Security, rescue and research teams need a tracked robot chassis, sold bare, to carry their own sensors and tools where a person shouldn't walk first. It patrols yards, ruins and building sites in rain, mud and dust, steered by radio. It must pass a common doorway, turn in a corridor and ride across a van's load bay.

Users bolt their equipment on top and feed it from the chassis. On rubble the ride should be soft enough to spare instruments. When power is cut on a slope, the machine must stay where it is. Batteries, drives and tracks are serviced in a plain workshop with hand tools.

This is a professional machine in the middle of its market. Cost matters, but a breakdown in the field costs the user more. Small batches must pay without large tooling. The choice of processes and suppliers is open.

| Target | Value |
|---|---|
| Yearly volume | 200 |
| Payload on top | 120 kg |
| Mass without payload | at most 170 kg |
| Length, width, height without antenna | at most 1150 × 820 × 500 mm |
| Clearance under the middle of the hull, standing | at least 110 mm |
| Speed on level ground | at least 1.4 m/s |
| Slope, with payload | 40° |
| Square step, without payload | 200 mm |
| Supply and total drive power | 48 V, 3 kW |
| Level running with payload at 1.4 m/s | at least 2 h |
| Protection of the hull | IP54 |
| Connection for the payload | 24 V and CAN |

## Design

**What the slope asks of each track**

I budget 135 kg for the chassis, but my sum of the pieces comes to about 149 kg. I therefore size with 150 kg, or 270 kg laden.

- Holding on 40°: 270 × 9.81 × sin 40° = 1,700 N, or 850 N a side. The track's cords run at 92 mm radius, so each sprocket needs 78 N m.
- Climbing, with a tenth of the ground load as rolling resistance: about 88 N m.
- Standing: 270 × 9.81 / 8 = 331 N on each of eight road wheels.
- Front blow: I take 2 kN on a lower front wheel.

**Getting power to a sprocket below the belly**

The sprocket's axis is 134 mm above the floor and the belly is at 140 mm. That decides the drive.

| Choice | Loser | Why it loses |
|---|---|---|
| Motor and reducer high, chain to the sprocket | Motor on the sprocket's axis | Its 96 mm body would hang to 86 mm, 54 mm under the belly |
| Chain outboard | Chain inside the hull | The lower chain wheel's axis lies under the floor |
| Bogies on sprung arms | Fixed road wheels | A stone lifts a fixed wheel's mounting by its full height, a bogie's pivot by half |
| Thick side plate for all axes | Stubs welded to the 3 mm wall | Welding moves the axes, and the wall is thin for the idler's moment |
| Battery in the nose | Battery amidships | 14 kg × 258 mm / 149 kg puts the centre of mass 24 mm further back |

The two motors lie end to end across the hull, 12 mm apart. Each gives 1.5 kW and 4.5 N m. Through 20:1 that is 90 N m, of which about 82 N m reaches the sprocket. The peak is 165 N m.

At 3,300 rpm the sprocket turns at 165 rpm and the track runs at 17.3 rad/s × 0.092 m = 1.59 m/s. The spring brake holds 8 × 20 = 160 N m at the reducer, twice what the slope needs.

Both chain wheels have 16 teeth, at 40.7 mm radius. Peak chain pull is 165 / 0.0407 = 4.05 kN. The 520 chain breaks at 36 kN, and the reducer's output bearings take 5 kN. An 8 mm steel back plate ties the reducer's nose to the sprocket's outer bearing, so most of the chain's pull closes within that plate. A hardened shoe under the lower run takes up wear.

**A soft ride inside the track loop**

Each side has two swing arms. Each arm carries a two-wheel bogie and works one absorber, which takes half as many absorbers as one per wheel. An arm lifts its bogie 30 mm.

Laden, an arm carries 662 N at 90 mm, and its absorber acts at 77 mm, so it takes 770 N. The spring's preload is 79 × 6 = 474 N. Bare, the robot stands on its drop stops; laden, it sinks about 4 mm. Whether that spares instruments isn't shown: springs and damping have to be worked out for both loads before release, then tested on rubble.

The idler's axis is at 210 mm, above the 200 mm step. Idler and lower front wheel share one sprung rocker. The idler slides 8 mm back and 18 mm forward to tension the track.

**The idler's pull sets the side frame**

Peak track pull is 165 / 0.092 = 1.79 kN, and the idler sees about twice that. It acts 79 mm out from the side plate: 3.6 kN × 79 mm = 284 N m, before pretension. So the rocker's stub has a 50 mm foot and an M16 screw.

The plate is 12 mm aluminium. Every stub, the motor and the sprocket's inner bearing sit in seats bored from one zero. Ten M10 screws and two dowels fix it to the hull from outside.

**Keeping water out of a hull that opens**

The hull is welded sheet with three screwed covers and a lid. Spacers at the screws stop the 4.5 mm foam at 3 mm. The motor has an O-ring where it passes the side plate, and sealant under that plate closes the other holes that it covers.

The payload bolts to four M8 bosses, 298 × 120 mm apart. They stand 0.5 mm above the deck, so neither cover nor foam carries the load. Payload brackets must clear the 33 mm handles.

**Materials and processes for 200 a year**

No volume here pays for press tools or castings. Sheet is laser-cut and bent, and round parts are turned.

| Pieces | Material | Process and what it asks |
|---|---|---|
| Tub, sides, deck frame, covers, skirts | Stainless 304, 2 and 3 mm | Laser and bend; holes close to bends drilled afterwards |
| Side plates | Aluminium 6061-T6 | Laser, then bored in one set-up |
| Stubs, wheel axles, sprocket shafts | 42CrMo4 | Turned |
| Rocker, arm and bogie plates | S355, 6 and 4 mm | Laser; pin seats reamed in a jig |
| Pivot sleeves, wheel and shaft spacers | 11SMnPb30 | Turned; bought PTFE-lined bushes in the sleeves |
| Front discs, rollers, sprockets, housings | Aluminium 6061-T6 | Turned, then milled or drilled |
| Road wheels | Aluminium, natural rubber | Turned; tyre moulded on |
| Chain shoe | 16MnCr5 | Laser; welded to its carrier, then case-hardened |
| Tracks, motors, reducers, chains, absorbers, bearings | – | Bought |

**Supply and wiring**

The 48 V, 35 Ah pack feeds a 100 A fuse, an isolator, a contactor and two 40 A drivers. A converter makes 24 V for the control board and the payload socket, which also carries CAN. The stop button cuts the coils of contactor and brakes, so the brakes set. Side leads are tied to the wall ribs. The rear cover's leads have slack to let it lift 100 mm. A 2.4 GHz receiver takes the steering; what the board does when the signal fails isn't in the model yet and must be settled before release.

**Assembly and service**

The hull is welded and coated first. Stubs are screwed to the side plates on the bench, and the plates go on from outside. Arms, rockers and rollers slide onto their stubs; then come motors, reducers, sprockets and chains. The tracks go on before the outer front discs, then chain cases and skirts. Trays, battery and covers are last.

The battery lifts straight out once the front cover, the battery leads and two clamping bars are off. The tracks hide that cover's forward side fixings, so it slides onto two studs there. Three screws open a chain case. To tension a track, the skirt comes off (six screws), the idler's outer axle nut and the jack screw's lock nut are loosened, and the jack screw pushes the axle forward. To change a track, the outer front discs come off too. Motor and reducer come out sideways with hand tools, after skirt, chain case, chain, chain wheels, chain shoe and back plate, once the motor's plugs are pulled inside the hull.

**Check against the brief**

| Target | Verdict |
|---|---|
| Volume, cost | Processes suit 200 a year; not costed |
| Payload 120 kg | 295 N per boss; to be tested on rough ground |
| Mass | Met at about 149 kg of 170 kg, though 14 kg over my budget |
| Size | Met within 1,150 × 820 × 500 mm: 1,027 mm with the idler fully forward, 730 mm over the case screws, 435 mm over the handles. An 800 mm doorway leaves 35 mm a side; a turn on the spot takes 2 × √(548² + 330²) = 1,280 mm of corridor; across a van it takes its 1,027 mm |
| Clearance | Met: 127 mm under the nose plate bare, about 123 mm laden, against 110 mm |
| Speed | Met: 1.59 m/s against 1.4 m/s |
| Slope 40° | The brakes hold 160 N m against 78 N m; climbing takes 88 N m against 82 N m rated, so short bursts only, whose length has to be worked out from the motors' heat before release. Nose up and laden, it settles back onto the sprockets, and I estimate that it tips over if the payload's centre is more than 0.2 m above the deck. Grip and tipping to be tested. So the control board carries a tilt sensor, by which it is to stop the tracks before the machine can tip, nose up, nose down or sideways, and then let it only drive back the way it came. Missed with a tall payload, which this stop will hold to less than 40°: before release, the stop's angle has to be worked out from the payload's weight and height, with room for braking |
| Step 200 mm | Missed: I estimate 170 mm, to be tested. Before release, the sprockets must move back, within the 123 mm of length that the brief still leaves; how far has to be worked out, and it costs a longer track and a wider turn |
| 48 V, 3 kW | Met: 2 × 1.5 kW, drawing 74 A of the battery's 100 A |
| Running 2 h | To be tested: 265 N × 1.4 m/s / 0.7 = 530 W, so 1,680 Wh lasts about 3 h |
| IP54 | To be tested |
| 24 V and CAN | Met: both on the payload socket; coil and brakes leave it under 1.8 A of the converter's 3 A |

The model still lacks the angle of the tilt stop and the board's response to a lost signal, and it still has the sprockets in their old place, not yet moved back.

The weak spots are my own trade-offs:

- The drives in the tail put the centre of mass about 26 mm behind the middle. That costs the step.
- The side plates hang to 86 mm right beside the tracks.
- A payload centred over the lid instead of the bosses leaves an estimated 6 mm under the sprocket, which has 22 mm bare. Moving the sprockets back for the step can use up those 6 mm, so their height must be checked as well.
- The rocker's hard buffer must stop the lower wheel short of the skirt. I estimate contact at a 4 kN blow, so no softer buffer may replace it.
- The root of the rocker stub's journal is highly stressed, at an estimated 530 MPa at peak pull plus pretension. It needs a fatigue test.

design.py (build123d, millimetres) builds the pieces and their assembly, and ends with product, the parts list, where each made piece names the folder of its shop programs. Its other words: bodies: what moves as one, the first standing still; joins: how the copies of a body hold; joints: a tree, each at 0 in the pose drawn; flexible: thin and springy; stops: copies that meet at the end of a range; loops: pins that close a linkage; couples: gears, screws, belts and cables; followers: pushed along until they touch; rolls: how it runs on the floor; springs: their two ends; cables: drawn only; order: each copy with the way it comes from, and how far; show: about six seconds of the product at work; along: threaded on before the wire is fixed; carries: the load of its use; yearly: how many are made in a year; spec: the ratings, loads, sizes and flows of such a product; drives: what moves each axis; tools: tool points with their payload. Part 1 of 4:

FILE: design.py
"""Tracked robot chassis, 48 V: welded stainless hull, two chain-driven rubber tracks, six absorbers."""

from collections import defaultdict
from functools import cache
from math import acos, asin, atan2, copysign, cos, degrees, hypot, pi, radians, sin, tan

from build123d import *


def polar(length, angle):
    return Vector(length * cos(radians(angle)), length * sin(radians(angle)))


# The nose points to -y. A Vector of two numbers is a place (y, z) in the side view; names in _X are distances from the middle.

# ---- Hull
HULL_X, WALL, WALL_R = 164, 3, 4
COVER, COVER_R, COVER_LIP, COVER_PLAY, COVER_HOLE = 2, 2, 22, 0.3, 6.5
GASKET, GASKET_GAP, SPACER_D = 4.5, 3, 10  # a spacer at each screw holds the foam squeezed by a third
SEAT = COVER + GASKET_GAP
BELLY_Z, DECK_Z, DECK_FRONT, DECK_REAR = 140, 402, -55, 262
GLACIS_SLOPE, GLACIS_LENGTH, NOSE_SLOPE, NOSE_LENGTH, REAR_SLOPE = 15.5, 445, 55, 190, 35
TAIL_Y, REAR_LENGTH, LEDGE_X, LEDGE, LEDGE_RELIEF = 455, 240, 140, 16, 2
NOSE_TURN, TAIL_TURN = 180 - NOSE_SLOPE - GLACIS_SLOPE, 90 - REAR_SLOPE
SEAM, COVER_SEAM = 0.5, 0.8
SCREW_X, SCREW_DROP = 152, 16
GLACIS_SCREWS, GLACIS_SIDE_SCREWS, NOSE_SCREWS = (14, 208, 402), (188, 412), (26, 93, 160)
DECK_SCREWS, DECK_SIDE_SCREWS = (33, 284), (44, 273)
REAR_SCREWS, REAR_SIDE_SCREWS = (20, 112, 204), (66, 190)
DECK_LENGTH = DECK_REAR - DECK_FRONT
LID_W, LID_L, LID_GAP, LID_SCREW_Y = 272, 275, 1, 125
HATCH_W, HATCH_L, LID_SEAL = 244, 229, 6  # the lid presses on a strip of foam this wide, so that fingers can screw it down
PAYLOAD_X, PAYLOAD_Y, PAYLOAD_STEP = 149, 20, 60  # four M8 points about the chassis' centre of mass, for the payload and for lifting eyes
PAYLOAD_NECK, PAYLOAD_PROUD, PAYLOAD_L, PAYLOAD_THREAD = 13, 0.5, 16, 16
STUD_SPACER, COVER_WAY = (5.3, 8, 3), 130  # the front cover lifts off this way, over two studs that the tracks hide
HANDLE_X, HANDLE_Y, HANDLE_SPAN, HANDLE_H, HANDLE_D, HANDLE_R, HANDLE_THREAD = 99, -24, 126, 33, 8, 12, 8
RAIL_X, RAIL_W, RAIL_H, RAIL_FRONT, RAIL_REAR = 90, 25, 8, -377, 432
BULKHEAD_Y, BULKHEAD_TOP = -130, 290
WALL_RIBS, WALL_RIB_W, TIE_HEIGHTS = (50, 134), 20, (185, 220, 255, 290)
COVER_RIB_L, COVER_RIB_H, FRONT_RIBS, LID_RIBS, REAR_RIBS = 236, 15, (-24,), (-105, 105), (24, 210)
FLOOR_Z = BELLY_Z + WALL
RAIL_Z = FLOOR_Z + RAIL_H
NOSE = Vector(DECK_FRONT, DECK_Z) + polar(GLACIS_LENGTH, 180 + GLACIS_SLOPE)


def facet(start, normal):
    """An outer face of the hull: x runs across, z points out."""
    n = polar(1, normal)
    return Plane((0, start.X, start.Y), x_dir=(1, 0, 0), z_dir=(0, n.X, n.Y))


GLACIS = facet(Vector(DECK_FRONT, DECK_Z), 90 + GLACIS_SLOPE)
DECK = facet(Vector(DECK_FRONT + DECK_LENGTH / 2, DECK_Z), 90)
REAR = facet(Vector(DECK_REAR, DECK_Z), 90 - REAR_SLOPE)
CHIN = facet(NOSE, 270 - NOSE_SLOPE)
BELLY = facet(Vector(0, BELLY_Z), 270)
TAIL = facet(Vector(TAIL_Y, 0), 0)

# ---- Track and wheels; names in _V are distances from the middle of the track
TRACK_X, TRACK_W, CARCASS, TREAD_H, LUG_H, LUG_COUNT = 255, 150, 10, 14, 16, 42
CORD_DEPTH = 4
LUG_V, LUG_W, LUG_L = 35, 24, 23
IDLER, IDLER_D, IDLER_OPENINGS = Vector(-410, 210), 142, (43, 28)
LOWER, LOWER_D, LOWER_OPENINGS = Vector(-309, 92), 124, (38, 24)
TOP, TOP_D, TOP_OPENINGS = Vector(92, 318), 68, (22.5, 8)
DISC_V, DISC_W, DISC_RIM, DISC_WEB, DISC_HUB, DISC_FILLET = 49, 24, 7, 6, 46, 2
DISC_SEAT, AXLE_D, AXLE_BAR, AXLE_HOLE, AXLE_V = 6, 15, 16, 16.2, 88.5
AXLE_KEY, AXLE_KEY_L, AXLE_MOUTH = 6, 7, 7.5  # an ISO 2936 key in either end holds the axle while its nut is turned
ROAD_D, CORE_D, CORE_W, TYRE_W, ROAD_STEP = 66, 48, 41, 40, 54
ROAD_Z = TREAD_H + CARCASS + ROAD_D / 2
BEARINGS = {"3202": (15, 35, 15.9), "6002": (15, 32, 9), "6202": (15, 35, 11), "6004": (20, 42, 12), "6205": (25, 52, 15)}

# ---- Suspension
FRAME_T = 12
FRAME_X = HULL_X + FRAME_T
ROCKER, ROCKER_LIFT = Vector(-200, 174), 12
ROCKER_EYE, ROCKER_SHOCK_SLOPE = Vector(-312, 236), 8.5
TENSION_WAY, TENSION, JACK_BACK, JACK_BAR_D, JACK_FLAT, JACK_FLAT_W, BLOCK_D, BLOCK_FLAT = 170, (-8, 18), 50, 22, 9, 24, 30, 13
JACK_L, JACK_NUT_L, WINDOW_BACK, WINDOW = 100, 30, 119, (82, 44, 8)
MIDDLE_Y, BOGIE_STEP, BOGIE_Z = 25, 112, 72
ARM_STEP, ARM_Z, ARM_LIFT, EYE_UP, SHOCK_LEAN, BOGIE_ROCK = 22, 121, 18, 28, 20, (-18, 24)
FORK_V, FORK_T, BOGIE_V, BOGIE_T = 31, 6, 22, 4
PIVOT_D, SLEEVE_D, PIN_D, PIN_HOLE, BOGIE_SLEEVE_D, THRUST_T = 20, 28, 16, 16.2, 22, 1.5
PIVOT_BUSH, BOGIE_BUSH = (PIVOT_D, 23, 20), (PIN_D, 18, 15)  # ISO 3547 wrapped bushes: bore, outside, length
PIVOT_WIPER, BOGIE_WIPER, GLAND = 1.8, 1.2, 4 / 3  # an O-ring's cord, and the room for it in cords, between bush and thrust washer
PIN_SPIGOT, SHORT = 10, 0.5  # pins and axles enter reamed holes in their plates, and end this much under the outer face
BLOCK_V = FORK_V - 0.15
SLEEVE_V = FORK_V + FORK_T + 0.2
THRUST_V = SLEEVE_V + 0.15
BOGIE_SLEEVE_V = FORK_V - THRUST_T - 0.15
PIVOT_END_X = TRACK_X + THRUST_V + THRUST_T
SPIGOT_D, SPIGOT_L = 20, FRAME_T - SHORT
ROCKER_SPIGOT, ROCKER_FOOT, CLOCK_R, CLOCK_D, CLOCK_HOLE, TANG_W, TANG_L = 25, 50, 19, 6, 5.97, 17, 4
ROOT_R, ROOT_WASHER = 1, (22, 38, THRUST_T)  # the radius at the root of the rocker's journal, and the ISO 6525 thrust washer that clears it
FLAT_L = TANG_L + 0.3  # the flats run past the skirt's boss, so that it seats on the tang's end alone
STUB_WASHER, ROCKER_WASHER, STAY_WASHER = (13, 35, 5), (17, 45, 6), (8.4, 23, 4)  # DIN 6340
RUN, PRESS, SLIP, PLATED = 0.08, 0.05, 0.02, 0.05  # off, onto and off the shaft, and off a spigot that is plated afterwards; nickel adds 0.03
TIGHT, LEAD_IN = 0.025, 0.5  # an N7 seat for a bearing, and the chamfer at a seat's mouth
SHOCK_L, SHOCK_BODY, SHOCK_SEATS, EYE_W = 150, 92, (28, 124), 24
STOP_D, ARM_STOP_TIP = 24, 20  # the arms' bump stops taper; the rockers' are straight and hard, to halt the lower wheel short of the skirt
SKIRT_X, SKIRT_LIP, SKIRT_CIRCLE = 320, 18, 30
POSTS, POST_D, POST_THREAD = (Vector(163, 217), Vector(169, 179)), 16, 15

# ---- Drive
SPROCKET, CASE_SLOPE = Vector(392, 134), 27
SPROCKET_D, SPROCKET_TEETH, GUIDE_T, HUB_V, HUB_D, HUB_SPIGOT, HUB_CIRCLE = 176, 11, 3, 18, 96, 50, 74
RING_T, RING_WEB, RING_DISH, GAP_R = 25, 6, 128, 5.5
HUB_END_V, SHAFT_D, SHAFT_HOLE, COLLAR_D, KEY_W, KEY_H, KEY_SINK = 30, 25, 25.2, 32, 8, 7, 4  # DIN 6885 keys
CHAIN_PITCH, CHAIN_ROLLER, CHAIN_PLATE, CHAIN_TEETH, CHAIN_RUN, CHAIN_X = 15.875, 10.16, 15, 16, 11, 342.4  # ISO 10190 chain 520
CENTRES = 173.5
CHAIN_DIP, SHOE_TRAVEL = 10.5, (-3, 10)  # the slope of a new chain's lower run up to its shoe; the shoe's travel takes up 4.5 mm of wear
SHOE_L, SHOE_T, CARRIER_W, CARRIER_T, CARRIER_EDGE, CARRIER_SCREW = 64, 5, 52, 4, -46, 15
KEEPER_D, KEEPER_T = 24, 5
CHAIN_R = CHAIN_PITCH / 2 / sin(pi / CHAIN_TEETH)
WHEEL_LEAD = degrees(asin((CHAIN_RUN * CHAIN_PITCH - CENTRES) / 2 / CHAIN_R))  # each chain wheel stands this much off the case's axis, under a taut upper run
SPROCKET_TURN, OUTPUT_TURN = -CASE_SLOPE - WHEEL_LEAD, -CASE_SLOPE + WHEEL_LEAD
DRIVE = SPROCKET + polar(CENTRES, 180 - CASE_SLOPE)
CASE = (DRIVE + SPROCKET) / 2
CASE_R, CASE_X, CASE_HOLE = 53, 360, 34
CASE_SCREWS = ((33, 0), (0, 22), (-33, 0), (0, -22))
PILLARS, KEEPER = CASE_SCREWS[:3], CASE_SCREWS[3]
BACK_X, BACK_T, PILOT_D, HOUSING_CIRCLE, REDUCER_CIRCLE = 320, 8, 50, 76, 70
CASE_DEPTH = CASE_X - BACK_X - BACK_T  # the band runs on to the back plate, which shuts the case all round
HOUSING_FLANGE, HOUSING_SEAT, HOUSING_L = 9, 4, 23
STAYS, STAY_D, STAY_SPIGOT, STAY_SPIGOT_L, STAY_THREAD, STAY_SINK = ((-17, 26), (-17, -26)), 18, 12, 2.5, 19, 18.2  # ISO 10642 countersink
WHEEL_X, WHEEL_L = BACK_X, 32.5
REDUCER_D = 90
MOTOR_D, MOTOR_FRAME, MOTOR_CORNER, MOTOR_CIRCLE, MOTOR_FLANGE, REDUCER_FLANGE, RATIO = 96, 100, 66, 115, 9, 10, 20  # IEC 60072 flange F115
MOTOR_TURN, BRAKE_TURN = 180 - CASE_SLOPE, 190  # a flat of the flange faces the track's upper run, 21 mm from it
MOTOR_SEAL = (MOTOR_D - 5, 3)
HUB_KEY, WHEEL_KEY, KEY_TURNS = 50, 32, (0, 180)  # two keys in each hub
FRAME_TOE = Vector(-258, 158)
FRAME_BOLTS = (FRAME_TOE, *map(Vector, ((-205, 222), (-160, 158), (-100, 158), (-105, 268), (20, 285), (25, 158), (115, 160), (155, 275), (350, 205))))
DOWELS, DOWEL_D, DOWEL_HOLE = (Vector(-150, 205), Vector(325, 180)), 10, 9.97

# ---- Electrics
TRAY_T, TRAY_EDGE = 6, 9
TRAY_Z = RAIL_Z + TRAY_T
DRIVER_TRAY_Y, DRIVER_TRAY_W, DRIVER_TRAY_L, CONTROL_TRAY_Y, CONTROL_TRAY_W, CONTROL_TRAY_L = 5, 232, 224, 362, 272, 128
DRIVER_X, DRIVER_Y, DRIVER_EARS, ROW_X, ROW_Y, UNIT_EARS, UNIT_X, DIODE_X = 64, -21, (84, 138), 78, 79, 62, 105, -68
BATTERY_Y, BATTERY, ROD_STEP, BAR_T = -258, (264, 200, 136), 109, 5  # low in the nose, where it offsets the drives in the tail
TERMINAL_X, TERMINAL_Y = 45, 70
BOARD, BOARD_CORNER, BOARD_HOLES, BOARD_LIFT = (100, 70, 1.6), 3, (92, 62), 10
BOARD_PLUGS = {"right brake": (-34, -28), "contactor": (-18, -28), "drivers": (4, -28), "left brake": (34, -28), "receiver": (-33, 28), "payload": (2.75, 28), "stop": (18, 28), "supply": (32, 29)}
ANTENNA_AT, ANTENNA_L = (-54, 67), 180
STOP_AT, ISOLATOR_AT, CHARGE_AT, PAYLOAD_AT, VENT_AT, ISOLATOR_EARS = (85, 125), (10, 165), (-95, 175), (100, 185), (-110, 115), 52
TRANSMITTER_AT = (15, -4)

THREAD_PITCH = {3: 0.5, 4: 0.7, 5: 0.8, 6: 1, 8: 1.25, 10: 1.5, 12: 1.75, 16: 2}
TAP_DRILL = {3: 2.5, 4: 3.3, 5: 4.2, 6: 5, 8: 6.8, 10: 8.5, 12: 10.2, 16: 14}
CLEAR = {3: 3.4, 4: 4.5, 5: 5.5, 6: 6.6, 8: 9, 10: 11, 12: 13.5}
LOW = (Align.CENTER, Align.CENTER, Align.MIN)


# ---------------------------------------------------------------- features that many pieces share

def rim(circles):
    """A taut band round circles (centre, radius), anticlockwise: each circle with the angles at which the band meets and leaves it."""
    circles = [(Vector(c), r) for c, r in circles]
    leaves = [degrees(atan2((b - a).Y, (b - a).X) - acos((ra - rb) / (b - a).length)) for (a, ra), (b, rb) in zip(circles, circles[1:] + circles[:1])]
    return [(c, r, leaves[k - 1], leaves[k - 1] + (leaves[k] - leaves[k - 1]) % 360) for k, (c, r) in enumerate(circles)]


def wrap(circles, grow=0):
    """The face inside that band."""
    arcs = [(c, r + grow, a, b) for c, r, a, b in rim(circles)]
    with BuildSketch() as sketch:
        with BuildLine():
            for (c, r, a, b), (c2, r2, a2, _) in zip(arcs, arcs[1:] + arcs[:1]):
                ThreePointArc(c + polar(r, a), c + polar(r, (a + b) / 2), c + polar(r, b))
                Line(c + polar(r, b), c2 + polar(r2, a2))
        make_face()
    return sketch.sketch


def rounded(points, radius):
    """A polygon with round corners."""
    with BuildSketch() as sketch:
        Polygon(*points, align=None)
        fillet(sketch.vertices(), radius)
    return sketch.sketch


def turned(*profile, mode=Mode.ADD):
    """Revolves a half section about z. Points are (diameter, z), with a third number for a chamfer, or a negative one for a radius."""
    with BuildSketch() as half:
        Polygon(*[(p[0] / 2, p[1]) for p in profile], align=None)
        for d, z, size in (p for p in profile if len(p) == 3):
            corner = half.vertices().sort_by_distance((d / 2, z, 0))[0]
            chamfer(corner, size) if size > 0 else fillet(corner, -size)
    revolve(Plane.XZ * half.sketch, Axis.Z, mode=mode)


def holes(d, places):
    """Through holes along z."""
    with Locations(*places):
        Cylinder(d / 2, 1000, mode=Mode.SUBTRACT)


def seats(d, places, low, high):
    """Reamed or bored holes through a plate, with a lead-in at each face."""
    with BuildPart(mode=Mode.PRIVATE) as cutter:
        turned((0, low), (d + 2 * LEAD_IN, low), (d, low + LEAD_IN), (d, high - LEAD_IN), (d + 2 * LEAD_IN, high), (0, high))
    with Locations(*places):
        add(cutter.part, mode=Mode.SUBTRACT)


def blind(d, depth, mouth, way):
    """A blind tapped hole that enters at mouth and runs along way: the thread, three pitches of core hole and the drill's point."""
    core, floor = TAP_DRILL[d] / 2, depth + 3 * THREAD_PITCH[d]
    with BuildSketch() as half:
        Polygon((0, 0), (d / 2, 0), (d / 2, depth), (core, depth), (core, floor), (0, floor + core * tan(radians(20))), align=None)
    plane = Plane(mouth, z_dir=way)
    revolve(plane * (Plane.XZ * half.sketch), Axis(mouth, way), mode=Mode.SUBTRACT)


def drilled(d, depth, mouth, way):
    """A blind hole that ends in the drill's point."""
    with BuildSketch() as half:
        Polygon((0, 0), (d / 2, 0), (d / 2, depth), (0, depth + d / 2 * tan(radians(20))), align=None)
    revolve(Plane(mouth, z_dir=way) * (Plane.XZ * half.sketch), Axis(mouth, way), mode=Mode.SUBTRACT)


def hexagon(across, low, high, mode=Mode.ADD):
    with BuildSketch(Plane.XY.offset(low)) as flats:
        RegularPolygon(across / 2, 6, major_radius=False)
    extrude(flats.sketch, high - low, mode=mode)


def fold(plane, a, b, t, r, angle, length):
    """Bends a flange from the edge a-b of a sheet whose underside is plane; the flange lies to the left of a-b, and a positive angle bends it up.
    Gives the flange's own underside: x along the bend from its middle, y outward."""
    a, b = plane.from_local_coords(a), plane.from_local_coords(b)
    along = (b - a).normalized()
    out = plane.z_dir.cross(along)
    way, centre = (1, Vector(0, t + r)) if angle > 0 else (-1, Vector(0, -r))
    begin, end, run = -90 * way, -90 * way + angle, polar(length, angle)
    with BuildSketch() as section:
        with BuildLine():
            CenterArc(centre, r, begin, angle)
            CenterArc(centre, r + t, begin, angle)
            Line((0, 0), (0, t))
            Polyline(centre + polar(r, end), centre + polar(r, end) + run, centre + polar(r + t, end) + run, centre + polar(r + t, end))
        make_face()
    across = Plane(a, x_dir=out, z_dir=along)
    extrude(across * section.sketch, (b - a).length, dir=along)
    root = across.from_local_coords(centre + polar(r + t * (angle > 0), end)) + (b - a) / 2
    return Plane(root, x_dir=along, z_dir=plane.z_dir * cos(radians(angle)) - out * sin(radians(angle)))


def cross_holes(d, ys, z):
    """Holes along x through both side flanges of a cover."""
    with Locations(*[(0, y, z) for y in ys]):
        Cylinder(d / 2, 1000, rotation=(0, 90, 0), mode=Mode.SUBTRACT)


def both(x, ys):
    return [(side * x, y) for side in (-1, 1) for y in ys]


def ring_of(count, circle, first=0, centre=(0, 0)):
    return [Vector(centre) + polar(circle / 2, first + k * 360 / count) for k in range(count)]


def corner(first, depth, second, second_depth):
    """Where two facets meet in the side view, each taken so deep under the skin."""
    (n, d), (m, e) = [(f.z_dir, f.z_dir.dot(f.origin) - k) for f, k in ((first, depth), (second, second_depth))]
    det = n.Y * m.Z - n.Z * m.Y
    return Vector((d * m.Z - e * n.Z) / det, (n.Y * e - m.Y * d) / det)


def station(plane, place):
    """How far along a facet a place of the side view lies."""
    return plane.to_local_coords(Vector(0, place.X, place.Y)).Y


def beneath(plane, along, depth):
    """The place in the side view that lies so far along a facet and so deep under it."""
    p = plane.from_local_coords((0, along, -depth))
    return Vector(p.Y, p.Z)


def setback(angle, t=WALL, r=WALL_R):
    return (r + t) * tan(radians(angle / 2))


def in_case(along, across):
    return CASE + polar(along, -CASE_SLOPE) + polar(across, 90 - CASE_SLOPE)


def shock_top(eye, angle):
    return eye + polar(SHOCK_L, angle)


def stroke(pivot, eye, top, angle):
    """How far an absorber closes when its arm turns anticlockwise by angle."""
    return SHOCK_L - (top - pivot - (eye - pivot).rotate(Axis.Z, angle)).length


# ---- Places that follow from the sizes; end is -1 for the front arm and 1 for the rear one
ARM = {end: Vector(MIDDLE_Y + end * ARM_STEP, ARM_Z) for end in (-1, 1)}
BOGIE = {end: Vector(MIDDLE_Y + end * BOGIE_STEP, BOGIE_Z) for end in (-1, 1)}
ARM_EYE = {end: BOGIE[end] + Vector(0, EYE_UP) for end in (-1, 1)}
ARM_TOP = {end: shock_top(ARM_EYE[end], 90 + end * SHOCK_LEAN) for end in (-1, 1)}
ROAD = {(end, k): Vector(BOGIE[end].X + k * ROAD_STEP, ROAD_Z) for end in (-1, 1) for k in (-1, 1)}
ROCKER_TOP = shock_top(ROCKER_EYE, ROCKER_SHOCK_SLOPE)
JACK = IDLER - polar(JACK_BACK, TENSION_WAY)
ARM_STROKE = stroke(ARM[1], ARM_EYE[1], ARM_TOP[1], ARM_LIFT)
ROCKER_STROKE = stroke(ROCKER, ROCKER_EYE, ROCKER_TOP, -ROCKER_LIFT)
WALL_STUBS = (ROCKER_TOP, ARM_TOP[-1], ARM_TOP[1], TOP)
CLOCK = ROCKER + Vector(CLOCK_R, 0)
STAY_PLACES = [in_case(*stay) for stay in STAYS]
MOTOR_SCREWS = ring_of(4, MOTOR_CIRCLE, MOTOR_TURN + 45, DRIVE)
HOUSING_SCREWS = ring_of(4, HOUSING_CIRCLE, 45, SPROCKET)
TRACK_WHEELS = [(SPROCKET, SPROCKET_D / 2), (TOP, TOP_D / 2), (IDLER, IDLER_D / 2), (LOWER, LOWER_D / 2), (ROAD[-1, -1], ROAD_D / 2), (ROAD[1, 1], ROAD_D / 2)]
GLACIS_HOLES = both(SCREW_X, [-s for s in GLACIS_SCREWS])
DECK_HOLES = both(SCREW_X, [s - DECK_LENGTH / 2 for s in DECK_SCREWS])
REAR_HOLES = both(SCREW_X, REAR_SCREWS)
NOSE_HOLES = both(SCREW_X, [-s for s in NOSE_SCREWS])
COVERS = ((GLACIS, GLACIS_HOLES, [-s for s in GLACIS_SIDE_SCREWS]), (DECK, DECK_HOLES, [s - DECK_LENGTH / 2 for s in DECK_SIDE_SCREWS]), (REAR, REAR_HOLES, REAR_SIDE_SCREWS))
LID_HOLES = [(0, -LID_SCREW_Y), (0, LID_SCREW_Y)]
PAYLOAD_HOLES = both(PAYLOAD_X, [PAYLOAD_Y + k * PAYLOAD_STEP - DECK.origin.Y for k in (-1, 1)])
STUD_Y = -GLACIS_SIDE_SCREWS[-1]
HANDLE_HOLES = both(HANDLE_X, (HANDLE_Y - HANDLE_SPAN / 2, HANDLE_Y + HANDLE_SPAN / 2))
COVER_X = HULL_X + COVER_PLAY - COVER_R
DRIVER_TRAY_HOLES = both(RAIL_X, (TRAY_EDGE - DRIVER_TRAY_L / 2, DRIVER_TRAY_L / 2 - TRAY_EDGE))
CONTROL_TRAY_HOLES = both(RAIL_X, (TRAY_EDGE - CONTROL_TRAY_L / 2, CONTROL_TRAY_L / 2 - TRAY_EDGE))
ROD_HOLES = both(RAIL_X, (-ROD_STEP, ROD_STEP))
RAIL_HOLES = sorted({middle + y for middle, places in ((DRIVER_TRAY_Y, DRIVER_TRAY_HOLES), (BATTERY_Y, ROD_HOLES), (CONTROL_TRAY_Y, CONTROL_TRAY_HOLES)) for _, y in places})
DRIVER_HOLES = both(DRIVER_EARS[0] / 2, (-DRIVER_EARS[1] / 2, DRIVER_EARS[1] / 2))
EAR_HOLES = [(0, -UNIT_EARS / 2), (0, UNIT_EARS / 2)]
ROW = [Pos(k * ROW_X, ROW_Y) * Rot(0, 0, -90) for k in (-1, 0, 1)]  # bus bar, contactor and fuse block, under the hatch
DRIVER_TRAY_TAPS = [(side * DRIVER_X + x, DRIVER_Y + y) for side in (-1, 1) for x, y in DRIVER_HOLES] + [(k * ROW_X + y, ROW_Y) for k in (-1, 0, 1) for _, y in EAR_HOLES]
CONTROL_TRAY_TAPS = [(x, y) for x in (-UNIT_X, DIODE_X, UNIT_X) for _, y in EAR_HOLES]
BOARD_PLACES = both(BOARD_HOLES[0] / 2, (-BOARD_HOLES[1] / 2, BOARD_HOLES[1] / 2))
ISOLATOR_HOLES = [(ISOLATOR_AT[0] + x, ISOLATOR_AT[1] + y) for x, y in both(ISOLATOR_EARS / 2, (-ISOLATOR_EARS / 2, ISOLATOR_EARS / 2))]


# ---------------------------------------------------------------- hull

TUB_TIP, TUB_TOP = corner(CHIN, COVER, GLACIS, SEAT), corner(TAIL, 0, REAR, SEAT)


@cache
def make_tub():
    """Belly, front wall and rear wall in one sheet, with a ledge for the covers at each end."""
    half, chin = HULL_X - WALL, corner(CHIN, COVER, BELLY, 0)
    front, rear = chin.X + setback(NOSE_SLOPE), TAIL_Y - setback(90)
    with BuildPart() as part:
        belly = Plane.XY.offset(BELLY_Z)
        with BuildSketch(belly):
            with Locations((0, (front + rear) / 2)):
                Rectangle(2 * half, rear - front)
        extrude(amount=WALL)
        length = (TUB_TIP - chin).length - setback(NOSE_SLOPE) - setback(NOSE_TURN)
        wall = fold(belly, (half, front), (-half, front), WALL, WALL_R, NOSE_SLOPE, length)
        fold(wall, (-half, length), (half, length), WALL, WALL_R, NOSE_TURN, LEDGE)
        length = TUB_TOP.Y - BELLY_Z - setback(90) - setback(TAIL_TURN)
        wall = fold(belly, (-half, rear), (half, rear), WALL, WALL_R, 90, length)
        fold(wall, (-half, length), (half, length), WALL, WALL_R, TAIL_TURN, LEDGE)
        with Locations(*[CHIN.location * Pos(x, y, -COVER - WALL / 2) for x, y in NOSE_HOLES]):
            Cylinder(CLEAR[5] / 2, 2 * WALL, mode=Mode.SUBTRACT)
    return part.part


@cache
def make_left_side():
    """The side wall, drawn in the side view with its outer face at z = 0. Three ledges for the covers are bent inward;
    they butt against each other and against the tub's, and an ear at each end closes the tub's corner."""
    deep, ear, width = SEAT + WALL + WALL_R, SEAT + WALL / 2, HULL_X - LEDGE_X - WALL - WALL_R
    front = station(GLACIS, TUB_TIP) + setback(NOSE_TURN) + LEDGE + SEAM
    rear = station(REAR, TUB_TOP) - setback(TAIL_TURN) - LEDGE - SEAM
    chin, heel, tips = corner(CHIN, COVER, BELLY, 0), corner(BELLY, 0, TAIL, 0), [corner(CHIN, COVER, GLACIS, ear), corner(REAR, ear, TAIL, 0)]
    ridge = [beneath(GLACIS, front, deep), corner(GLACIS, deep, DECK, deep), corner(DECK, deep, REAR, deep), beneath(REAR, rear, deep)]
    mitres = [WALL_R * tan(radians(angle / 2)) for angle in (0, GLACIS_SLOPE, REAR_SLOPE, 0)]
    with BuildPart() as part:
        inner = Plane.XY.offset(-WALL)
        with BuildSketch(inner) as outline:
            Polygon(chin, heel, tips[1], *[beneath(REAR, rear + LEDGE_RELIEF, k) for k in (ear, deep)], ridge[2], ridge[1],
                    *[beneath(GLACIS, front - LEDGE_RELIEF, k) for k in (deep, ear)], tips[0], align=None)
            fillet(outline.vertices().group_by(Axis.Y)[0], WALL + WALL_R)
            fillet([outline.vertices().sort_by_distance(tip)[0] for tip in tips], WALL_R)
        extrude(amount=WALL)
        for a, b, start, stop, before, after in zip(ridge, ridge[1:], (0, SEAM, SEAM), (SEAM, SEAM, 0), mitres, mitres[1:]):
            way = (b - a).normalized()
            ledge = fold(inner, a + way * start, b - way * stop, WALL, WALL_R, -90, width)
            with BuildSketch(ledge):
                with Locations(((after - before) / 2, width / 2)):
                    Rectangle((b - a).length - start - stop + before + after, width)
            extrude(amount=WALL)
        holes(CLEAR[10], FRAME_BOLTS)
        for head, spots in ((ROCKER_WASHER[1], [ROCKER]), (STUB_WASHER[1], WALL_STUBS), (STAY_WASHER[1], STAY_PLACES), (10, POSTS)):
            holes(head + 2, spots)  # the screws of the frame plate's own parts pass with their heads
        holes(MOTOR_D + 3, [DRIVE])
        holes(DOWEL_D + 0.3, DOWELS[1:])
        with BuildSketch(inner):
            with Locations(DOWELS[0]):
                SlotOverall(DOWEL_D + 4, DOWEL_D + 0.3)
        extrude(amount=WALL, mode=Mode.SUBTRACT)
        for plane, tops, d in [(plane, tops, CLEAR[5]) for plane, tops, _ in COVERS] + [(DECK, PAYLOAD_HOLES, PAYLOAD_NECK)]:
            with Locations(*[Plane.YZ.location.inverse() * Pos(-HULL_X, 0, 0) * plane.location * Pos(x, y, -SEAT - WALL / 2) for x, y in tops if x > 0]):
                Cylinder(d / 2, WALL + 1, mode=Mode.SUBTRACT)
        for plane, _, sides in COVERS:
            with Locations(*[beneath(plane, y, SCREW_DROP) - Vector(0, 0, WALL / 2) for y in sides]):
                Cylinder(CLEAR[5] / 2, WALL + 1, mode=Mode.SUBTRACT)
    return part.part


@cache
def make_right_side():
    with BuildPart() as part:
        add(mirror(make_left_side(), Plane.XY, mode=Mode.PRIVATE))
    return part.part


@cache
def make_deck_frame():
    """Ties the sides together under the deck; its lips carry the front and rear covers."""
    front = corner(GLACIS, SEAT, DECK, SEAT).X + setback(GLACIS_SLOPE) - DECK.origin.Y
    rear = corner(DECK, SEAT, REAR, SEAT).X - setback(REAR_SLOPE) - DECK.origin.Y
    with BuildPart() as part:
        with BuildSketch():
            with Locations((0, (front + rear) / 2)):
                Rectangle(2 * LEDGE_X, rear - front)
            RectangleRounded(HATCH_W, HATCH_L, 8, mode=Mode.SUBTRACT)
        extrude(amount=WALL)
        fold(Plane.XY, (LEDGE_X, front), (-LEDGE_X, front), WALL, WALL_R, -GLACIS_SLOPE, LEDGE)
        fold(Plane.XY, (-LEDGE_X, rear), (LEDGE_X, rear), WALL, WALL_R, -REAR_SLOPE, LEDGE)
        holes(CLEAR[5], LID_HOLES)
    return part.part


@cache
def make_bulkhead():
    """Ties the sides together behind the battery, whose leads pass over its lip."""
    half, height = HULL_X - WALL, BULKHEAD_TOP - FLOOR_Z - WALL - WALL_R
    with BuildPart() as part:
        with BuildSketch():
            Rectangle(2 * half, height, align=(Align.CENTER, Align.MIN))
            with Locations(*both(RAIL_X, [0])):
                RectangleRounded(RAIL_W + 10, 2 * RAIL_H + 6, 3, mode=Mode.SUBTRACT)
        extrude(amount=WALL)
        fold(Plane.XY, (-LEDGE_X + 30, height), (LEDGE_X - 30, height), WALL, WALL_R, -90, 15)
    return part.part


@cache
def make_wall_rib():
    """Stands between floor and ledge and stiffens the side against the absorbers' stubs; the harness is tied to its holes."""
    with BuildPart() as part:
        with BuildSketch() as outline:
            Rectangle(WALL_RIB_W, DECK_Z - SEAT - WALL - FLOOR_Z, align=(Align.MIN, Align.MIN))
            chamfer(outline.vertices().group_by(Axis.X)[0], WALL_R + 1)
        extrude(amount=WALL / 2, both=True)
        holes(5, [(WALL_RIB_W / 3, z - FLOOR_Z) for z in TIE_HEIGHTS])
    return part.part


@cache
def make_cover_rib():
    """Keeps a cover's free edge straight, so that it squeezes the foam in the middle too."""
    with BuildPart() as part:
        with BuildSketch() as outline:
            Rectangle(COVER_RIB_L, COVER_RIB_H, align=(Align.CENTER, Align.MIN))
            fillet(outline.vertices().group_by(Axis.Y)[-1], 10)
        extrude(amount=WALL / 2, both=True)
    return part.part


@cache
def make_payload_boss():
    """Welded to ledge and wall; its neck stands just proud of the deck, so that no cover or foam bears the payload."""
    body, neck, top = 2 * (HULL_X - WALL - PAYLOAD_X), PAYLOAD_NECK - 0.1, WALL + SEAT + PAYLOAD_PROUD
    with BuildPart() as part:
        turned((0, -PAYLOAD_L), (body, -PAYLOAD_L, 1), (body, 0, WALL_R), (neck, 0), (neck, top, 0.5), (0, top))
        blind(8, PAYLOAD_THREAD, (0, 0, top), (0, 0, -1))
    return part.part


@cache
def make_floor_rail():
    with BuildPart() as part:
        with Locations((0, (RAIL_FRONT + RAIL_REAR) / 2)):
            Box(RAIL_W, RAIL_REAR - RAIL_FRONT, RAIL_H, align=LOW)
        holes(6, [(0, y) for y in RAIL_HOLES])  # M6
    return part.part


def cover_sheet(front, rear, short_front, short_rear):
    """A cover's top, from y = front to rear with its skin at z = 0, and its two side flanges."""
    under = Plane.XY.offset(-COVER)
    with BuildSketch(under) as top:
        with Locations((0, (front + rear) / 2)):
            Rectangle(2 * COVER_X, rear - front)
    extrude(top.sketch, COVER)
    a, b = front + short_front, rear - short_rear
    fold(under, (-COVER_X, a), (-COVER_X, b), COVER, COVER_R, -90, COVER_LIP - COVER - COVER_R)
    fold(under, (COVER_X, b), (COVER_X, a), COVER, COVER_R, -90, COVER_LIP - COVER - COVER_R)
    return under


@cache
def make_front_cover():
    """Glacis and nose plate in one sheet. Where the tracks hide its flanges, a notch slides onto a stud."""
    back, notch = setback(NOSE_TURN, COVER, COVER_R), STUD_SPACER[1] + 0.6
    with BuildPart() as part:
        under = cover_sheet(back - GLACIS_LENGTH, -SEAM, 5, 3)
        fold(under, (COVER_X - 2, back - GLACIS_LENGTH), (2 - COVER_X, back - GLACIS_LENGTH), COVER, COVER_R, -NOSE_TURN, NOSE_LENGTH - back)
        with Locations(*[(x, y, -COVER / 2) for x, y in GLACIS_HOLES], *[GLACIS.location.inverse() * CHIN.location * Pos(x, y, -COVER / 2) for x, y in NOSE_HOLES]):
            Cylinder(COVER_HOLE / 2, COVER + 1, mode=Mode.SUBTRACT)
        cross_holes(COVER_HOLE, COVERS[0][2][:-1], -SCREW_DROP)
        with BuildSketch(Plane.YZ):
            with Locations(Vector(STUD_Y, -SCREW_DROP) - polar(COVER_LIP / 4, COVER_WAY - GLACIS_SLOPE)):
                SlotCenterToCenter(COVER_LIP / 2, notch, rotation=COVER_WAY - GLACIS_SLOPE)
        extrude(amount=HULL_X + SEAT, both=True, mode=Mode.SUBTRACT)
    return part.part


@cache
def make_deck():
    with BuildPart() as part:
        cover_sheet(SEAM - DECK_LENGTH / 2, DECK_LENGTH / 2 - COVER_SEAM, 3, 7)
        with BuildSketch():
            RectangleRounded(LID_W + 2 * LID_GAP, LID_L + 2 * LID_GAP, 8 + LID_GAP)
        extrude(amount=-COVER, mode=Mode.SUBTRACT)
        holes(COVER_HOLE, DECK_HOLES)
        holes(PAYLOAD_NECK + 1, PAYLOAD_HOLES)
        cross_holes(COVER_HOLE, COVERS[1][2], -SCREW_DROP)
    return part.part


@cache
def make_rear_cover():
    with BuildPart() as part:
        cover_sheet(COVER_SEAM, REAR_LENGTH, 7, 3)
        holes(COVER_HOLE, REAR_HOLES)
        cross_holes(COVER_HOLE, REAR_SIDE_SCREWS, -SCREW_DROP)
        holes(6.5, [ANTENNA_AT])  # SMA bulkhead
        holes(22.3, [STOP_AT])  # IEC 60947-5-1, 22 mm
        holes(20.3, [CHARGE_AT, PAYLOAD_AT])
        holes(12.3, [VENT_AT])
        holes(53, [ISOLATOR_AT])
        holes(CLEAR[4], ISOLATOR_HOLES)
    return part.part


@cache
def make_lid():
    with BuildPart() as part:
        with BuildSketch():
            RectangleRounded(LID_W, LID_L, 8)
        extrude(amount=-COVER)
        holes(COVER_HOLE, LID_HOLES)
        holes(CLEAR[4], HANDLE_HOLES)
    return part.part


def gasket(front, rear, inside, screws, ears=(), bosses=()):
    """A frame of soft closed-cell EPDM on the ledges, from y = front to rear, drawn before it is squeezed; ears reach in round screws that lie inside it."""
    with BuildPart() as part:
        with BuildSketch():
            with Locations((0, (front + rear) / 2)):
                Rectangle(2 * (HULL_X - WALL), rear - front)
                RectangleRounded(*inside, 8, mode=Mode.SUBTRACT)
            for x, y in ears:
                with Locations((x, y + copysign(SPACER_D / 2, y))):
                    SlotCenterToCenter(SPACER_D, 2 * SPACER_D, rotation=90)
        extrude(amount=GASKET)
        holes(SPACER_D - 0.3, [*screws, *ears])  # the foam keeps the spacers when the cover is off
        if bosses:
            holes(PAYLOAD_NECK - 0.4, bosses)
    return part.part


@cache
def make_front_gasket():
    return gasket(14 - GLACIS_LENGTH, -0.7, (2 * LEDGE_X, GLACIS_LENGTH - 15 - 2 * LEDGE), GLACIS_HOLES)


@cache
def make_deck_gasket():
    return gasket(0.7 - DECK_LENGTH / 2, DECK_LENGTH / 2 - 1.6, (LID_W - 2 * LID_SEAL, LID_L - 2 * LID_SEAL), DECK_HOLES, LID_HOLES, PAYLOAD_HOLES)


@cache
def make_rear_gasket():
    return gasket(1.6, REAR_LENGTH - 5, (2 * LEDGE_X, REAR_LENGTH - 7 - 2 * LEDGE), REAR_HOLES)


@cache
def make_handle():
    half, high = HANDLE_SPAN / 2, HANDLE_H - HANDLE_D / 2
    with BuildPart() as part:
        with BuildLine(Plane.XZ):
            FilletPolyline((-half, 0), (-half, high), (half, high), (half, 0), radius=HANDLE_R)
        with BuildSketch():
            with Locations((-half, 0)):
                Circle(HANDLE_D / 2)
        sweep()
        for x in (-half, half):
            blind(4, HANDLE_THREAD, (x, 0, 0), (0, 0, 1))
    return part.part


# ---------------------------------------------------------------- side frame and suspension

FRAME_SEATS = {CLOCK_HOLE: [CLOCK], DOWEL_HOLE: DOWELS, STAY_SPIGOT: STAY_PLACES, SPIGOT_D: (*WALL_STUBS, *ARM.values()), ROCKER_SPIGOT: [ROCKER], PILOT_D: [SPROCKET], MOTOR_D: [DRIVE]}


@cache
def make_frame_plate():
    """Carries every stub and the drive of one side, so that their places come from one set-up.
    Its toe leads the track's pull on the rocker into the belly, past the thin wall."""
    with BuildPart() as part:
        with BuildSketch():
            add(wrap([(SPROCKET, 48), (DRIVE, 76), (TOP, 28), (ROCKER_TOP, 28), (FRAME_TOE, 16), (ARM[-1], 22)]))
            add(rounded([(-130, 196), (-66, 164), (-66, 205), (-82, 248), (-125, 238)], 10), mode=Mode.SUBTRACT)
            add(rounded([(-35, 178), (94, 178), (100, 205), (55, 215), (50, 258), (0, 258), (-5, 215), (-35, 205)], 10), mode=Mode.SUBTRACT)
        extrude(amount=FRAME_T / 2, both=True)
        for d, spots in FRAME_SEATS.items():
            seats(d, spots, -FRAME_T / 2, FRAME_T / 2)
        holes(CLEAR[6], POSTS)
        holes(CLEAR[10], FRAME_BOLTS)
        holes(8, MOTOR_SCREWS)  # M8
        holes(6, HOUSING_SCREWS)  # M6
    return part.part


STUB_FOOT = ((0, -SPIGOT_L), (SPIGOT_D - PLATED, -SPIGOT_L, 0.5), (SPIGOT_D - PLATED, 0))
STUB_THREAD, ROCKER_THREAD, EYE_THREAD, PIN_THREAD, CENTRE_D = 28, 32, 17, 18, 5
JOURNAL_FROM, JOURNAL_TO = TRACK_X - THRUST_V - THRUST_T - FRAME_X, PIVOT_END_X - FRAME_X


@cache
def make_pivot_stub():
    with BuildPart() as part:
        turned(*STUB_FOOT, (38, 0, 0.5), (38, JOURNAL_FROM, 1), (PIVOT_D - RUN, JOURNAL_FROM), (PIVOT_D - RUN, JOURNAL_TO, 1), (0, JOURNAL_TO))
        blind(12, STUB_THREAD, (0, 0, -SPIGOT_L), (0, 0, 1))
        blind(12, STUB_THREAD, (0, 0, JOURNAL_TO), (0, 0, -1))
    return part.part


@cache
def make_rocker_stub():
    """Bears twice the track's pull, on a wide foot and an M16 screw. A dowel clocks it, and its tang clocks the skirt's boss."""
    spigot, end = ROCKER_SPIGOT - PLATED, JOURNAL_TO + TANG_L
    with BuildPart() as part:
        turned((0, -SPIGOT_L), (spigot, -SPIGOT_L, 0.5), (spigot, 0), (ROCKER_FOOT, 0, 0.5), (ROCKER_FOOT, 24), (38, JOURNAL_FROM), (PIVOT_D - RUN, JOURNAL_FROM, -ROOT_R), (PIVOT_D - RUN, end, 1), (0, end))
        blind(16, ROCKER_THREAD, (0, 0, -SPIGOT_L), (0, 0, 1))
        blind(12, STUB_THREAD, (0, 0, end), (0, 0, -1))
        drilled(CLOCK_D + 0.1, 8, (CLOCK_R, 0, 0), (0, 0, 1))
        with Locations((0, TANG_W / 2 + 2, end - FLAT_L), (0, -TANG_W / 2 - 2, end - FLAT_L)):
            Box(PIVOT_D, 4, FLAT_L, align=LOW, mode=Mode.SUBTRACT)
    return part.part


@cache
def make_shock_stub():
    shoulder = TRACK_X - EYE_W / 2 - 0.2 - FRAME_X
    end = shoulder + EYE_W + 0.4
    with BuildPart() as part:
        turned(*STUB_FOOT, (38, 0, 0.5), (38, 25), (23, shoulder), (PIN_D - RUN, shoulder), (PIN_D - RUN, end, 0.5), (0, end))
        blind(12, STUB_THREAD, (0, 0, -SPIGOT_L), (0, 0, 1))
        blind(8, EYE_THREAD, (0, 0, end), (0, 0, -1))
    return part.part


TOP_INNER_X = TRACK_X - DISC_V - DISC_W + 2
TOP_OUTER_X = TRACK_X + DISC_V + DISC_W - DISC_SEAT - BEARINGS["6002"][2]
STUB_SHOULDER, RELIEF = TOP_OUTER_X + BEARINGS["6002"][2] - 0.5 - FRAME_X, (9.6, 3)


def threaded_end(shoulder, end):
    """An M12 end with its relief, from the shoulder out."""
    way = 1 if end > shoulder else -1
    return [(RELIEF[0], shoulder), (RELIEF[0], shoulder + RELIEF[1] * way), (12, shoulder + RELIEF[1] * way), (12, end, 1.2)]


def centre_hole(end, d=CENTRE_D):
    turned((0, end), (d, end), (0, end - copysign(d / 2 / tan(radians(30)), end)), mode=Mode.SUBTRACT)


@cache
def make_roller_stub():
    inner, outer, end = TOP_INNER_X - FRAME_X, TOP_OUTER_X - FRAME_X, TRACK_X + AXLE_V - 2 - FRAME_X
    with BuildPart() as part:
        turned(*STUB_FOOT, (32, 0, 0.5), (32, inner - 4, 0.5), (26, inner - 4), (26, inner), (20, inner), (20, inner + 13), (19, inner + 16), (19, outer),
               (AXLE_D, outer), (AXLE_D, STUB_SHOULDER, 0.5), *threaded_end(STUB_SHOULDER, end), (0, end))
        centre_hole(end)
        blind(12, STUB_THREAD, (0, 0, -SPIGOT_L), (0, 0, 1))
    return part.part


def sleeve(bore, seat, collar, collar_v, end_v):
    with BuildPart() as part:
        turned((bore, -end_v, 0.5), (seat + PRESS, -end_v, 0.5), (seat + PRESS, -collar_v), (collar, -collar_v), (collar, collar_v), (seat + PRESS, collar_v), (seat + PRESS, end_v, 0.5), (bore, end_v, 0.5))
    return part.part


@cache
def make_pivot_sleeve():
    return sleeve(PIVOT_BUSH[1], SLEEVE_D, 33, FORK_V, SLEEVE_V)


@cache
def make_bogie_sleeve():
    return sleeve(BOGIE_BUSH[1], BOGIE_SLEEVE_D, 26, BOGIE_V, BOGIE_SLEEVE_V)


def tapped_pin(d, half, plate):
    """A pin between two plates, with a spigot in each and an M6 thread in each end."""
    spigot, end = PIN_SPIGOT - PLATED, half + plate - SHORT
    section = [(d, half, 0.4), (spigot, half), (spigot, end, 0.4), (0, end)]
    turned(*[(across, -z, *edge) for across, z, *edge in reversed(section)], *section)
    for way in (-1, 1):
        blind(6, PIN_THREAD, (0, 0, way * end), (0, 0, -way))


@cache
def make_arm_pin():
    with BuildPart() as part:
        tapped_pin(PIN_D - RUN, FORK_V, FORK_T)
    return part.part


@cache
def make_road_axle():
    with BuildPart() as part:
        tapped_pin(AXLE_D, BOGIE_V, BOGIE_T)
    return part.part


@cache
def make_jack_bar():
    with BuildPart() as part:
        tapped_pin(JACK_BAR_D, FORK_V, FORK_T)
        with Locations((JACK_FLAT, 0, 0)):
            Box(10, JACK_BAR_D, JACK_FLAT_W, align=(Align.MIN, Align.CENTER, Align.CENTER), mode=Mode.SUBTRACT)
        Cylinder(10 / 2, 40, rotation=(0, 90, 0), mode=Mode.SUBTRACT)  # M10
    return part.part


def bush(bore, d, low, high):
    turned((bore, low, 0.3), (d, low, 0.3), (d, high, 0.3), (bore, high, 0.3))


@cache
def make_axle_tube():
    with BuildPart() as part:
        bush(AXLE_HOLE, BLOCK_D, -FORK_V, FORK_V)
    return part.part


@cache
def make_tension_block():
    """Slides between the rocker's plates until the axle nuts draw them onto it."""
    with BuildPart() as part:
        bush(AXLE_HOLE, BLOCK_D, -BLOCK_V, BLOCK_V)
        with Locations((BLOCK_FLAT, 0, 0)):
            Box(10, BLOCK_D, 2 * BLOCK_V, align=(Align.MIN, Align.CENTER, Align.CENTER), mode=Mode.SUBTRACT)
    return part.part


@cache
def make_eye_spacer():
    with BuildPart() as part:
        bush(PIN_HOLE, 22, 0, FORK_V - BOGIE_V + 0.2)
    return part.part


@cache
def make_rocker_plate():
    """Drawn in the side view; the idler's axle slides in its slot, and a spanner reaches the jack screw and its nut through the window."""
    slack, taut = (IDLER + polar(k, TENSION_WAY) for k in TENSION)
    with BuildPart() as part:
        with BuildSketch():
            add(wrap([(ROCKER, 24), (ROCKER_EYE, 17), (taut, 24), (LOWER, 26)]))
            with Locations((slack + taut) / 2):
                SlotCenterToCenter((taut - slack).length, AXLE_HOLE, rotation=TENSION_WAY, mode=Mode.SUBTRACT)
            with Locations(IDLER - polar(WINDOW_BACK, TENSION_WAY)):
                RectangleRounded(*WINDOW, rotation=TENSION_WAY, mode=Mode.SUBTRACT)
        extrude(amount=FORK_T / 2, both=True)
        seats(SLEEVE_D, [ROCKER], -FORK_T / 2, FORK_T / 2)
        holes(AXLE_HOLE, [LOWER])
        seats(PIN_SPIGOT, [ROCKER_EYE, JACK], -FORK_T / 2, FORK_T / 2)
    return part.part


ARM_END = BOGIE[1] - ARM[1]


@cache
def make_arm_plate():
    eye = ARM_END + Vector(0, EYE_UP)
    with BuildPart() as part:
        with BuildSketch():
            add(wrap([((0, 0), 21), (ARM_END, 16), (eye, 14)]))
            add(rounded([(26, -18), (72, -40), (72, -17), (26, -3)], 4), mode=Mode.SUBTRACT)
        extrude(amount=FORK_T / 2, both=True)
        seats(SLEEVE_D, [(0, 0)], -FORK_T / 2, FORK_T / 2)
        seats(PIN_SPIGOT, [ARM_END, eye], -FORK_T / 2, FORK_T / 2)
    return part.part


BOGIE_AXLES = both(ROAD_STEP, [ROAD_Z - BOGIE_Z])


@cache
def make_bogie_plate():
    """The absorber's pin runs in the curved slot, whose ends stop the bogie."""
    first, last = (90 + a for a in BOGIE_ROCK)
    with BuildPart() as part:
        with BuildSketch():
            add(wrap([(BOGIE_AXLES[0], 13), (BOGIE_AXLES[1], 13), (polar(EYE_UP, first), 15), (polar(EYE_UP, last), 15)]))
            with Locations((0, -150)):
                Circle(130, mode=Mode.SUBTRACT)
            SlotArc(CenterArc((0, 0), EYE_UP, first, last - first, mode=Mode.PRIVATE), PIN_D + 0.3, mode=Mode.SUBTRACT)
            for side in (-1, 1):
                add(rounded([(side * 19, -11), (side * 46, -11), (side * 24, 15)][::side], 3), mode=Mode.SUBTRACT)
        extrude(amount=BOGIE_T / 2, both=True)
        seats(BOGIE_SLEEVE_D, [(0, 0)], -BOGIE_T / 2, BOGIE_T / 2)
        seats(PIN_SPIGOT, BOGIE_AXLES, -BOGIE_T / 2, BOGIE_T / 2)
    return part.part

@cache
def make_left_skirt():
    """Drawn in the side view with its inner face at z = 0; the top edge is bent inward."""
    top_front, top_rear = Vector(-309, 251), Vector(4, 318)  # the nose clears both wheels at any lift and tension
    with BuildPart() as part:
        with BuildSketch() as outline:
            with BuildLine():
                Polyline((-295, 177), (-317, 188), (-314, 243), top_front, top_rear, (18, 312), (41, 292), (137, 291), (183, 276), (199, 265), (205, 215), (229, 165), (230, 140),
                         (75, 134), (54, 111), (21, 110), (-7, 133), (-177, 130), (-187, 106), (-229, 105), (-246, 138))
                RadiusArc((-246, 138), (-295, 177), -70)
            make_face()
            with Locations(TOP):
                Circle(TOP_D / 2 + 5, mode=Mode.SUBTRACT)
            with Locations(CASE):
                SlotCenterToCenter(CENTRES, 2 * (CASE_R + 1), rotation=-CASE_SLOPE, mode=Mode.SUBTRACT)  # the skirt comes off past the chain case
            fillet([v for v in outline.vertices() if min((Vector(v) - p).length for p in (top_front, top_rear)) > 1], 3)
        extrude(amount=COVER)
        fold(Plane.XY, top_front, top_rear, COVER, COVER_R, -90, SKIRT_LIP - COVER - COVER_R)
        holes(CLEAR[5], ring_of(4, SKIRT_CIRCLE, 0, ROCKER))
        holes(7, POSTS)
    return part.part


@cache
def make_right_skirt():
    with BuildPart() as part:
        add(mirror(make_left_skirt(), Plane.XY, mode=Mode.PRIVATE))
    return part.part


BOSS_L, BOSS_D, BOSS_HOLE, BOSS_FLOOR, TANG_SLOT = SKIRT_X - PIVOT_END_X, 42, 13, 13, TANG_W + 0.1


@cache
def make_skirt_boss():
    """Keeps the rocker on its stub and carries the skirt; its slot takes the stub's tang."""
    with BuildPart() as part:
        turned((BOSS_HOLE, 0), (BOSS_D, 0, 0.5), (BOSS_D, BOSS_L, 0.5), (19, BOSS_L, 0.5), (19, BOSS_FLOOR), (BOSS_HOLE, BOSS_FLOOR))
        Box(BOSS_D + 2, TANG_SLOT, TANG_L, align=LOW, mode=Mode.SUBTRACT)
        for p in ring_of(4, SKIRT_CIRCLE):
            blind(5, 10, (p.X, p.Y, BOSS_L), (0, 0, -1))
    return part.part


@cache
def make_skirt_post():
    length = SKIRT_X - FRAME_X
    with BuildPart() as part:
        turned((0, 0), (POST_D, 0, 0.5), (POST_D, length, 0.5), (0, length))
        blind(6, POST_THREAD, (0, 0, 0), (0, 0, 1))
        blind(6, POST_THREAD, (0, 0, length), (0, 0, -1))
    return part.part


# ---------------------------------------------------------------- wheels

DISC_LIP = DISC_SEAT + BEARINGS["3202"][2]
DISC_RECESS = (DISC_W - DISC_WEB) / 2
DISC_GROOVE = (BEARINGS["3202"][1] - TIGHT, 37, DISC_SEAT - 1.6, DISC_SEAT)  # DIN 472: bore, groove, from, to
AXLE_SHOULDER = DISC_V + DISC_LIP - 0.5


def disc(d, openings):
    """A dished wheel with six openings; its bearing goes in from z = 0, against a lip and behind a DIN 472 ring."""
    seat, groove, near, far = DISC_GROOVE
    with BuildPart() as part:
        turned((seat, 0, 0.5), (d, 0, 1.5), (d, DISC_W, 1.5), (29, DISC_W, 0.5), (29, DISC_LIP), (seat, DISC_LIP), (seat, far), (groove, far), (groove, near), (seat, near))
        for face, floor in ((0, DISC_RECESS), (DISC_W, DISC_W - DISC_RECESS)):
            turned((DISC_HUB, face), (DISC_HUB, floor, -DISC_FILLET), (d - 2 * DISC_RIM, floor, -DISC_FILLET), (d - 2 * DISC_RIM, face), mode=Mode.SUBTRACT)
        holes(openings[1], ring_of(6, 2 * openings[0]))
    return part.part


@cache
def make_idler_disc():
    return disc(IDLER_D, IDLER_OPENINGS)


@cache
def make_lower_disc():
    return disc(LOWER_D, LOWER_OPENINGS)


@cache
def make_wheel_axle():
    seat = DISC_V + DISC_SEAT - 1
    end = [(AXLE_BAR, seat - 0.5), (AXLE_D, seat), (AXLE_D, AXLE_SHOULDER, 0.5), *threaded_end(AXLE_SHOULDER, AXLE_V), (0, AXLE_V)]
    with BuildPart() as part:
        turned(*[(d, -z, *edge) for d, z, *edge in reversed(end)], *end)
        for way in (-1, 1):
            centre_hole(way * AXLE_V, AXLE_MOUTH)
            drilled(AXLE_KEY, AXLE_KEY_L + 2, (0, 0, way * AXLE_V), (0, 0, -way))
            hexagon(AXLE_KEY + 0.1, *sorted((way * AXLE_V, way * (AXLE_V - AXLE_KEY_L))), Mode.SUBTRACT)
    return part.part


@cache
def make_wheel_spacer():
    length = DISC_V + DISC_SEAT - FORK_V - FORK_T
    with BuildPart() as part:
        turned((AXLE_HOLE, 0, 0.3), (30, 0, 0.3), (30, 4, 0.5), (21, 4), (21, length, 0.3), (AXLE_HOLE, length, 0.3))
    return part.part


TOP_V, TOP_WAIST, TOP_BORE = DISC_V + DISC_W, 33, 25


@cache
def make_top_roller():
    """A spool: the lugs pass over its waist."""
    inner, outer = TOP_INNER_X + BEARINGS["6004"][2] + 0.3 - TRACK_X, TOP_OUTER_X - TRACK_X
    wide, narrow = BEARINGS["6004"][1] - TIGHT, BEARINGS["6002"][1] - TIGHT
    with BuildPart() as part:
        turned((wide, -TOP_V, 0.5), (TOP_D, -TOP_V, 1.5), (TOP_D, -DISC_V), (TOP_WAIST, -DISC_V), (TOP_WAIST, DISC_V), (TOP_D, DISC_V), (TOP_D, TOP_V, 1.5),
               (56, TOP_V, 0.5), (56, TOP_V - DISC_SEAT), (narrow, TOP_V - DISC_SEAT, 0.5), (narrow, outer), (TOP_BORE, outer), (TOP_BORE, inner + 2), (36, inner + 2), (36, inner), (wide, inner))
        with Locations(*[(p.X, p.Y, DISC_V) for p in ring_of(6, 2 * TOP_OPENINGS[0])]):
            Cylinder(TOP_OPENINGS[1] / 2, DISC_W, align=LOW, mode=Mode.SUBTRACT)
    return part.part


SHIM_T = 1.5
ROAD_SEAT_V = BOGIE_V - SHIM_T - 0.1 - BEARINGS["6202"][2]


@cache
def make_road_wheel():
    half, seat = CORE_W / 2, BEARINGS["6202"][1] - TIGHT
    with BuildPart() as part:
        turned((seat, -half, 0.5), (CORE_D, -half, 0.4), (CORE_D, half, 0.4), (seat, half, 0.5), (seat, ROAD_SEAT_V), (29, ROAD_SEAT_V), (29, -ROAD_SEAT_V), (seat, -ROAD_SEAT_V))
    return part.part


@cache
def make_road_tyre():
    half = TYRE_W / 2 - 1
    with BuildPart() as part:
        turned((CORE_D, -half), (ROAD_D, -half, -2), (ROAD_D, half, -2), (CORE_D, half))
    return part.part


def lug_stations():
    """Each lug's place on the track's inner face and the angle of the outward normal there, at even steps along the cords."""
    arcs, legs = rim(TRACK_WHEELS), []
    for (c, r, a, b), (c2, r2, _, _) in zip(arcs, arcs[1:] + arcs[:1]):
        legs.append((radians(b - a) * (r + CORD_DEPTH), c, r, a, b - a, Vector()))
        run = c2 + polar(r2, b) - c - polar(r, b)
        legs.append((run.length, c, r, b, 0, run))
    pitch, stations = sum(leg[0] for leg in legs) / LUG_COUNT, []
    first = radians((SPROCKET_TURN - arcs[0][2]) % 360) * (SPROCKET_D / 2 + CORD_DEPTH) % pitch  # one lug lies in the sprocket's first gap
    for k in range(LUG_COUNT):
        left = first + k * pitch
        for length, c, r, a, turn, run in legs:
            if left < length:
                stations.append((c + polar(r, a + turn * left / length) + run * (left / length), a + turn * left / length))
                break
            left -= length
    return stations


def block(across, base, top, low, high):
    """A tapered rubber block that stands along x; base and top are (along the track, across it)."""
    with BuildPart() as part:
        for x, size in ((low, base), (high, top)):
            with BuildSketch(Plane.YZ.offset(x)):
                with Locations((0, across)):
                    Rectangle(*size)
        loft(ruled=True)
    return part.part


@cache
def make_track():
    """Drawn in the side view: carcass, cross-shaped treads, and two rows of drive lugs."""
    root, tip = CARCASS - 2, CARCASS + TREAD_H
    tread = block(0, (19, TRACK_W - 1), (7, TRACK_W - 44), root, tip) + block(0, (31, 31), (25, 26), root, tip)
    lugs = [block(side * LUG_V, (LUG_L, LUG_W), (10, LUG_W - 4), 1, -LUG_H) for side in (-1, 1)]
    with BuildPart() as part:
        with BuildSketch():
            add(wrap(TRACK_WHEELS, CARCASS))
            add(wrap(TRACK_WHEELS), mode=Mode.SUBTRACT)
        extrude(amount=TRACK_W / 2, both=True)
        with Locations(*[Location(place, angle) for place, angle in lug_stations()]):
            add([tread, *lugs])
    return part.part


# ---------------------------------------------------------------- drive

HUB_HOLES = [polar(HUB_CIRCLE / 2, k * 360 / SPROCKET_TEETH) for k in (1, 4, -4, -1)]  # unevenly spaced, so that the rings fit only with their teeth in line
KEY_TOP = SHAFT_D / 2 + 3.3  # DIN 6885 keyway in the hub
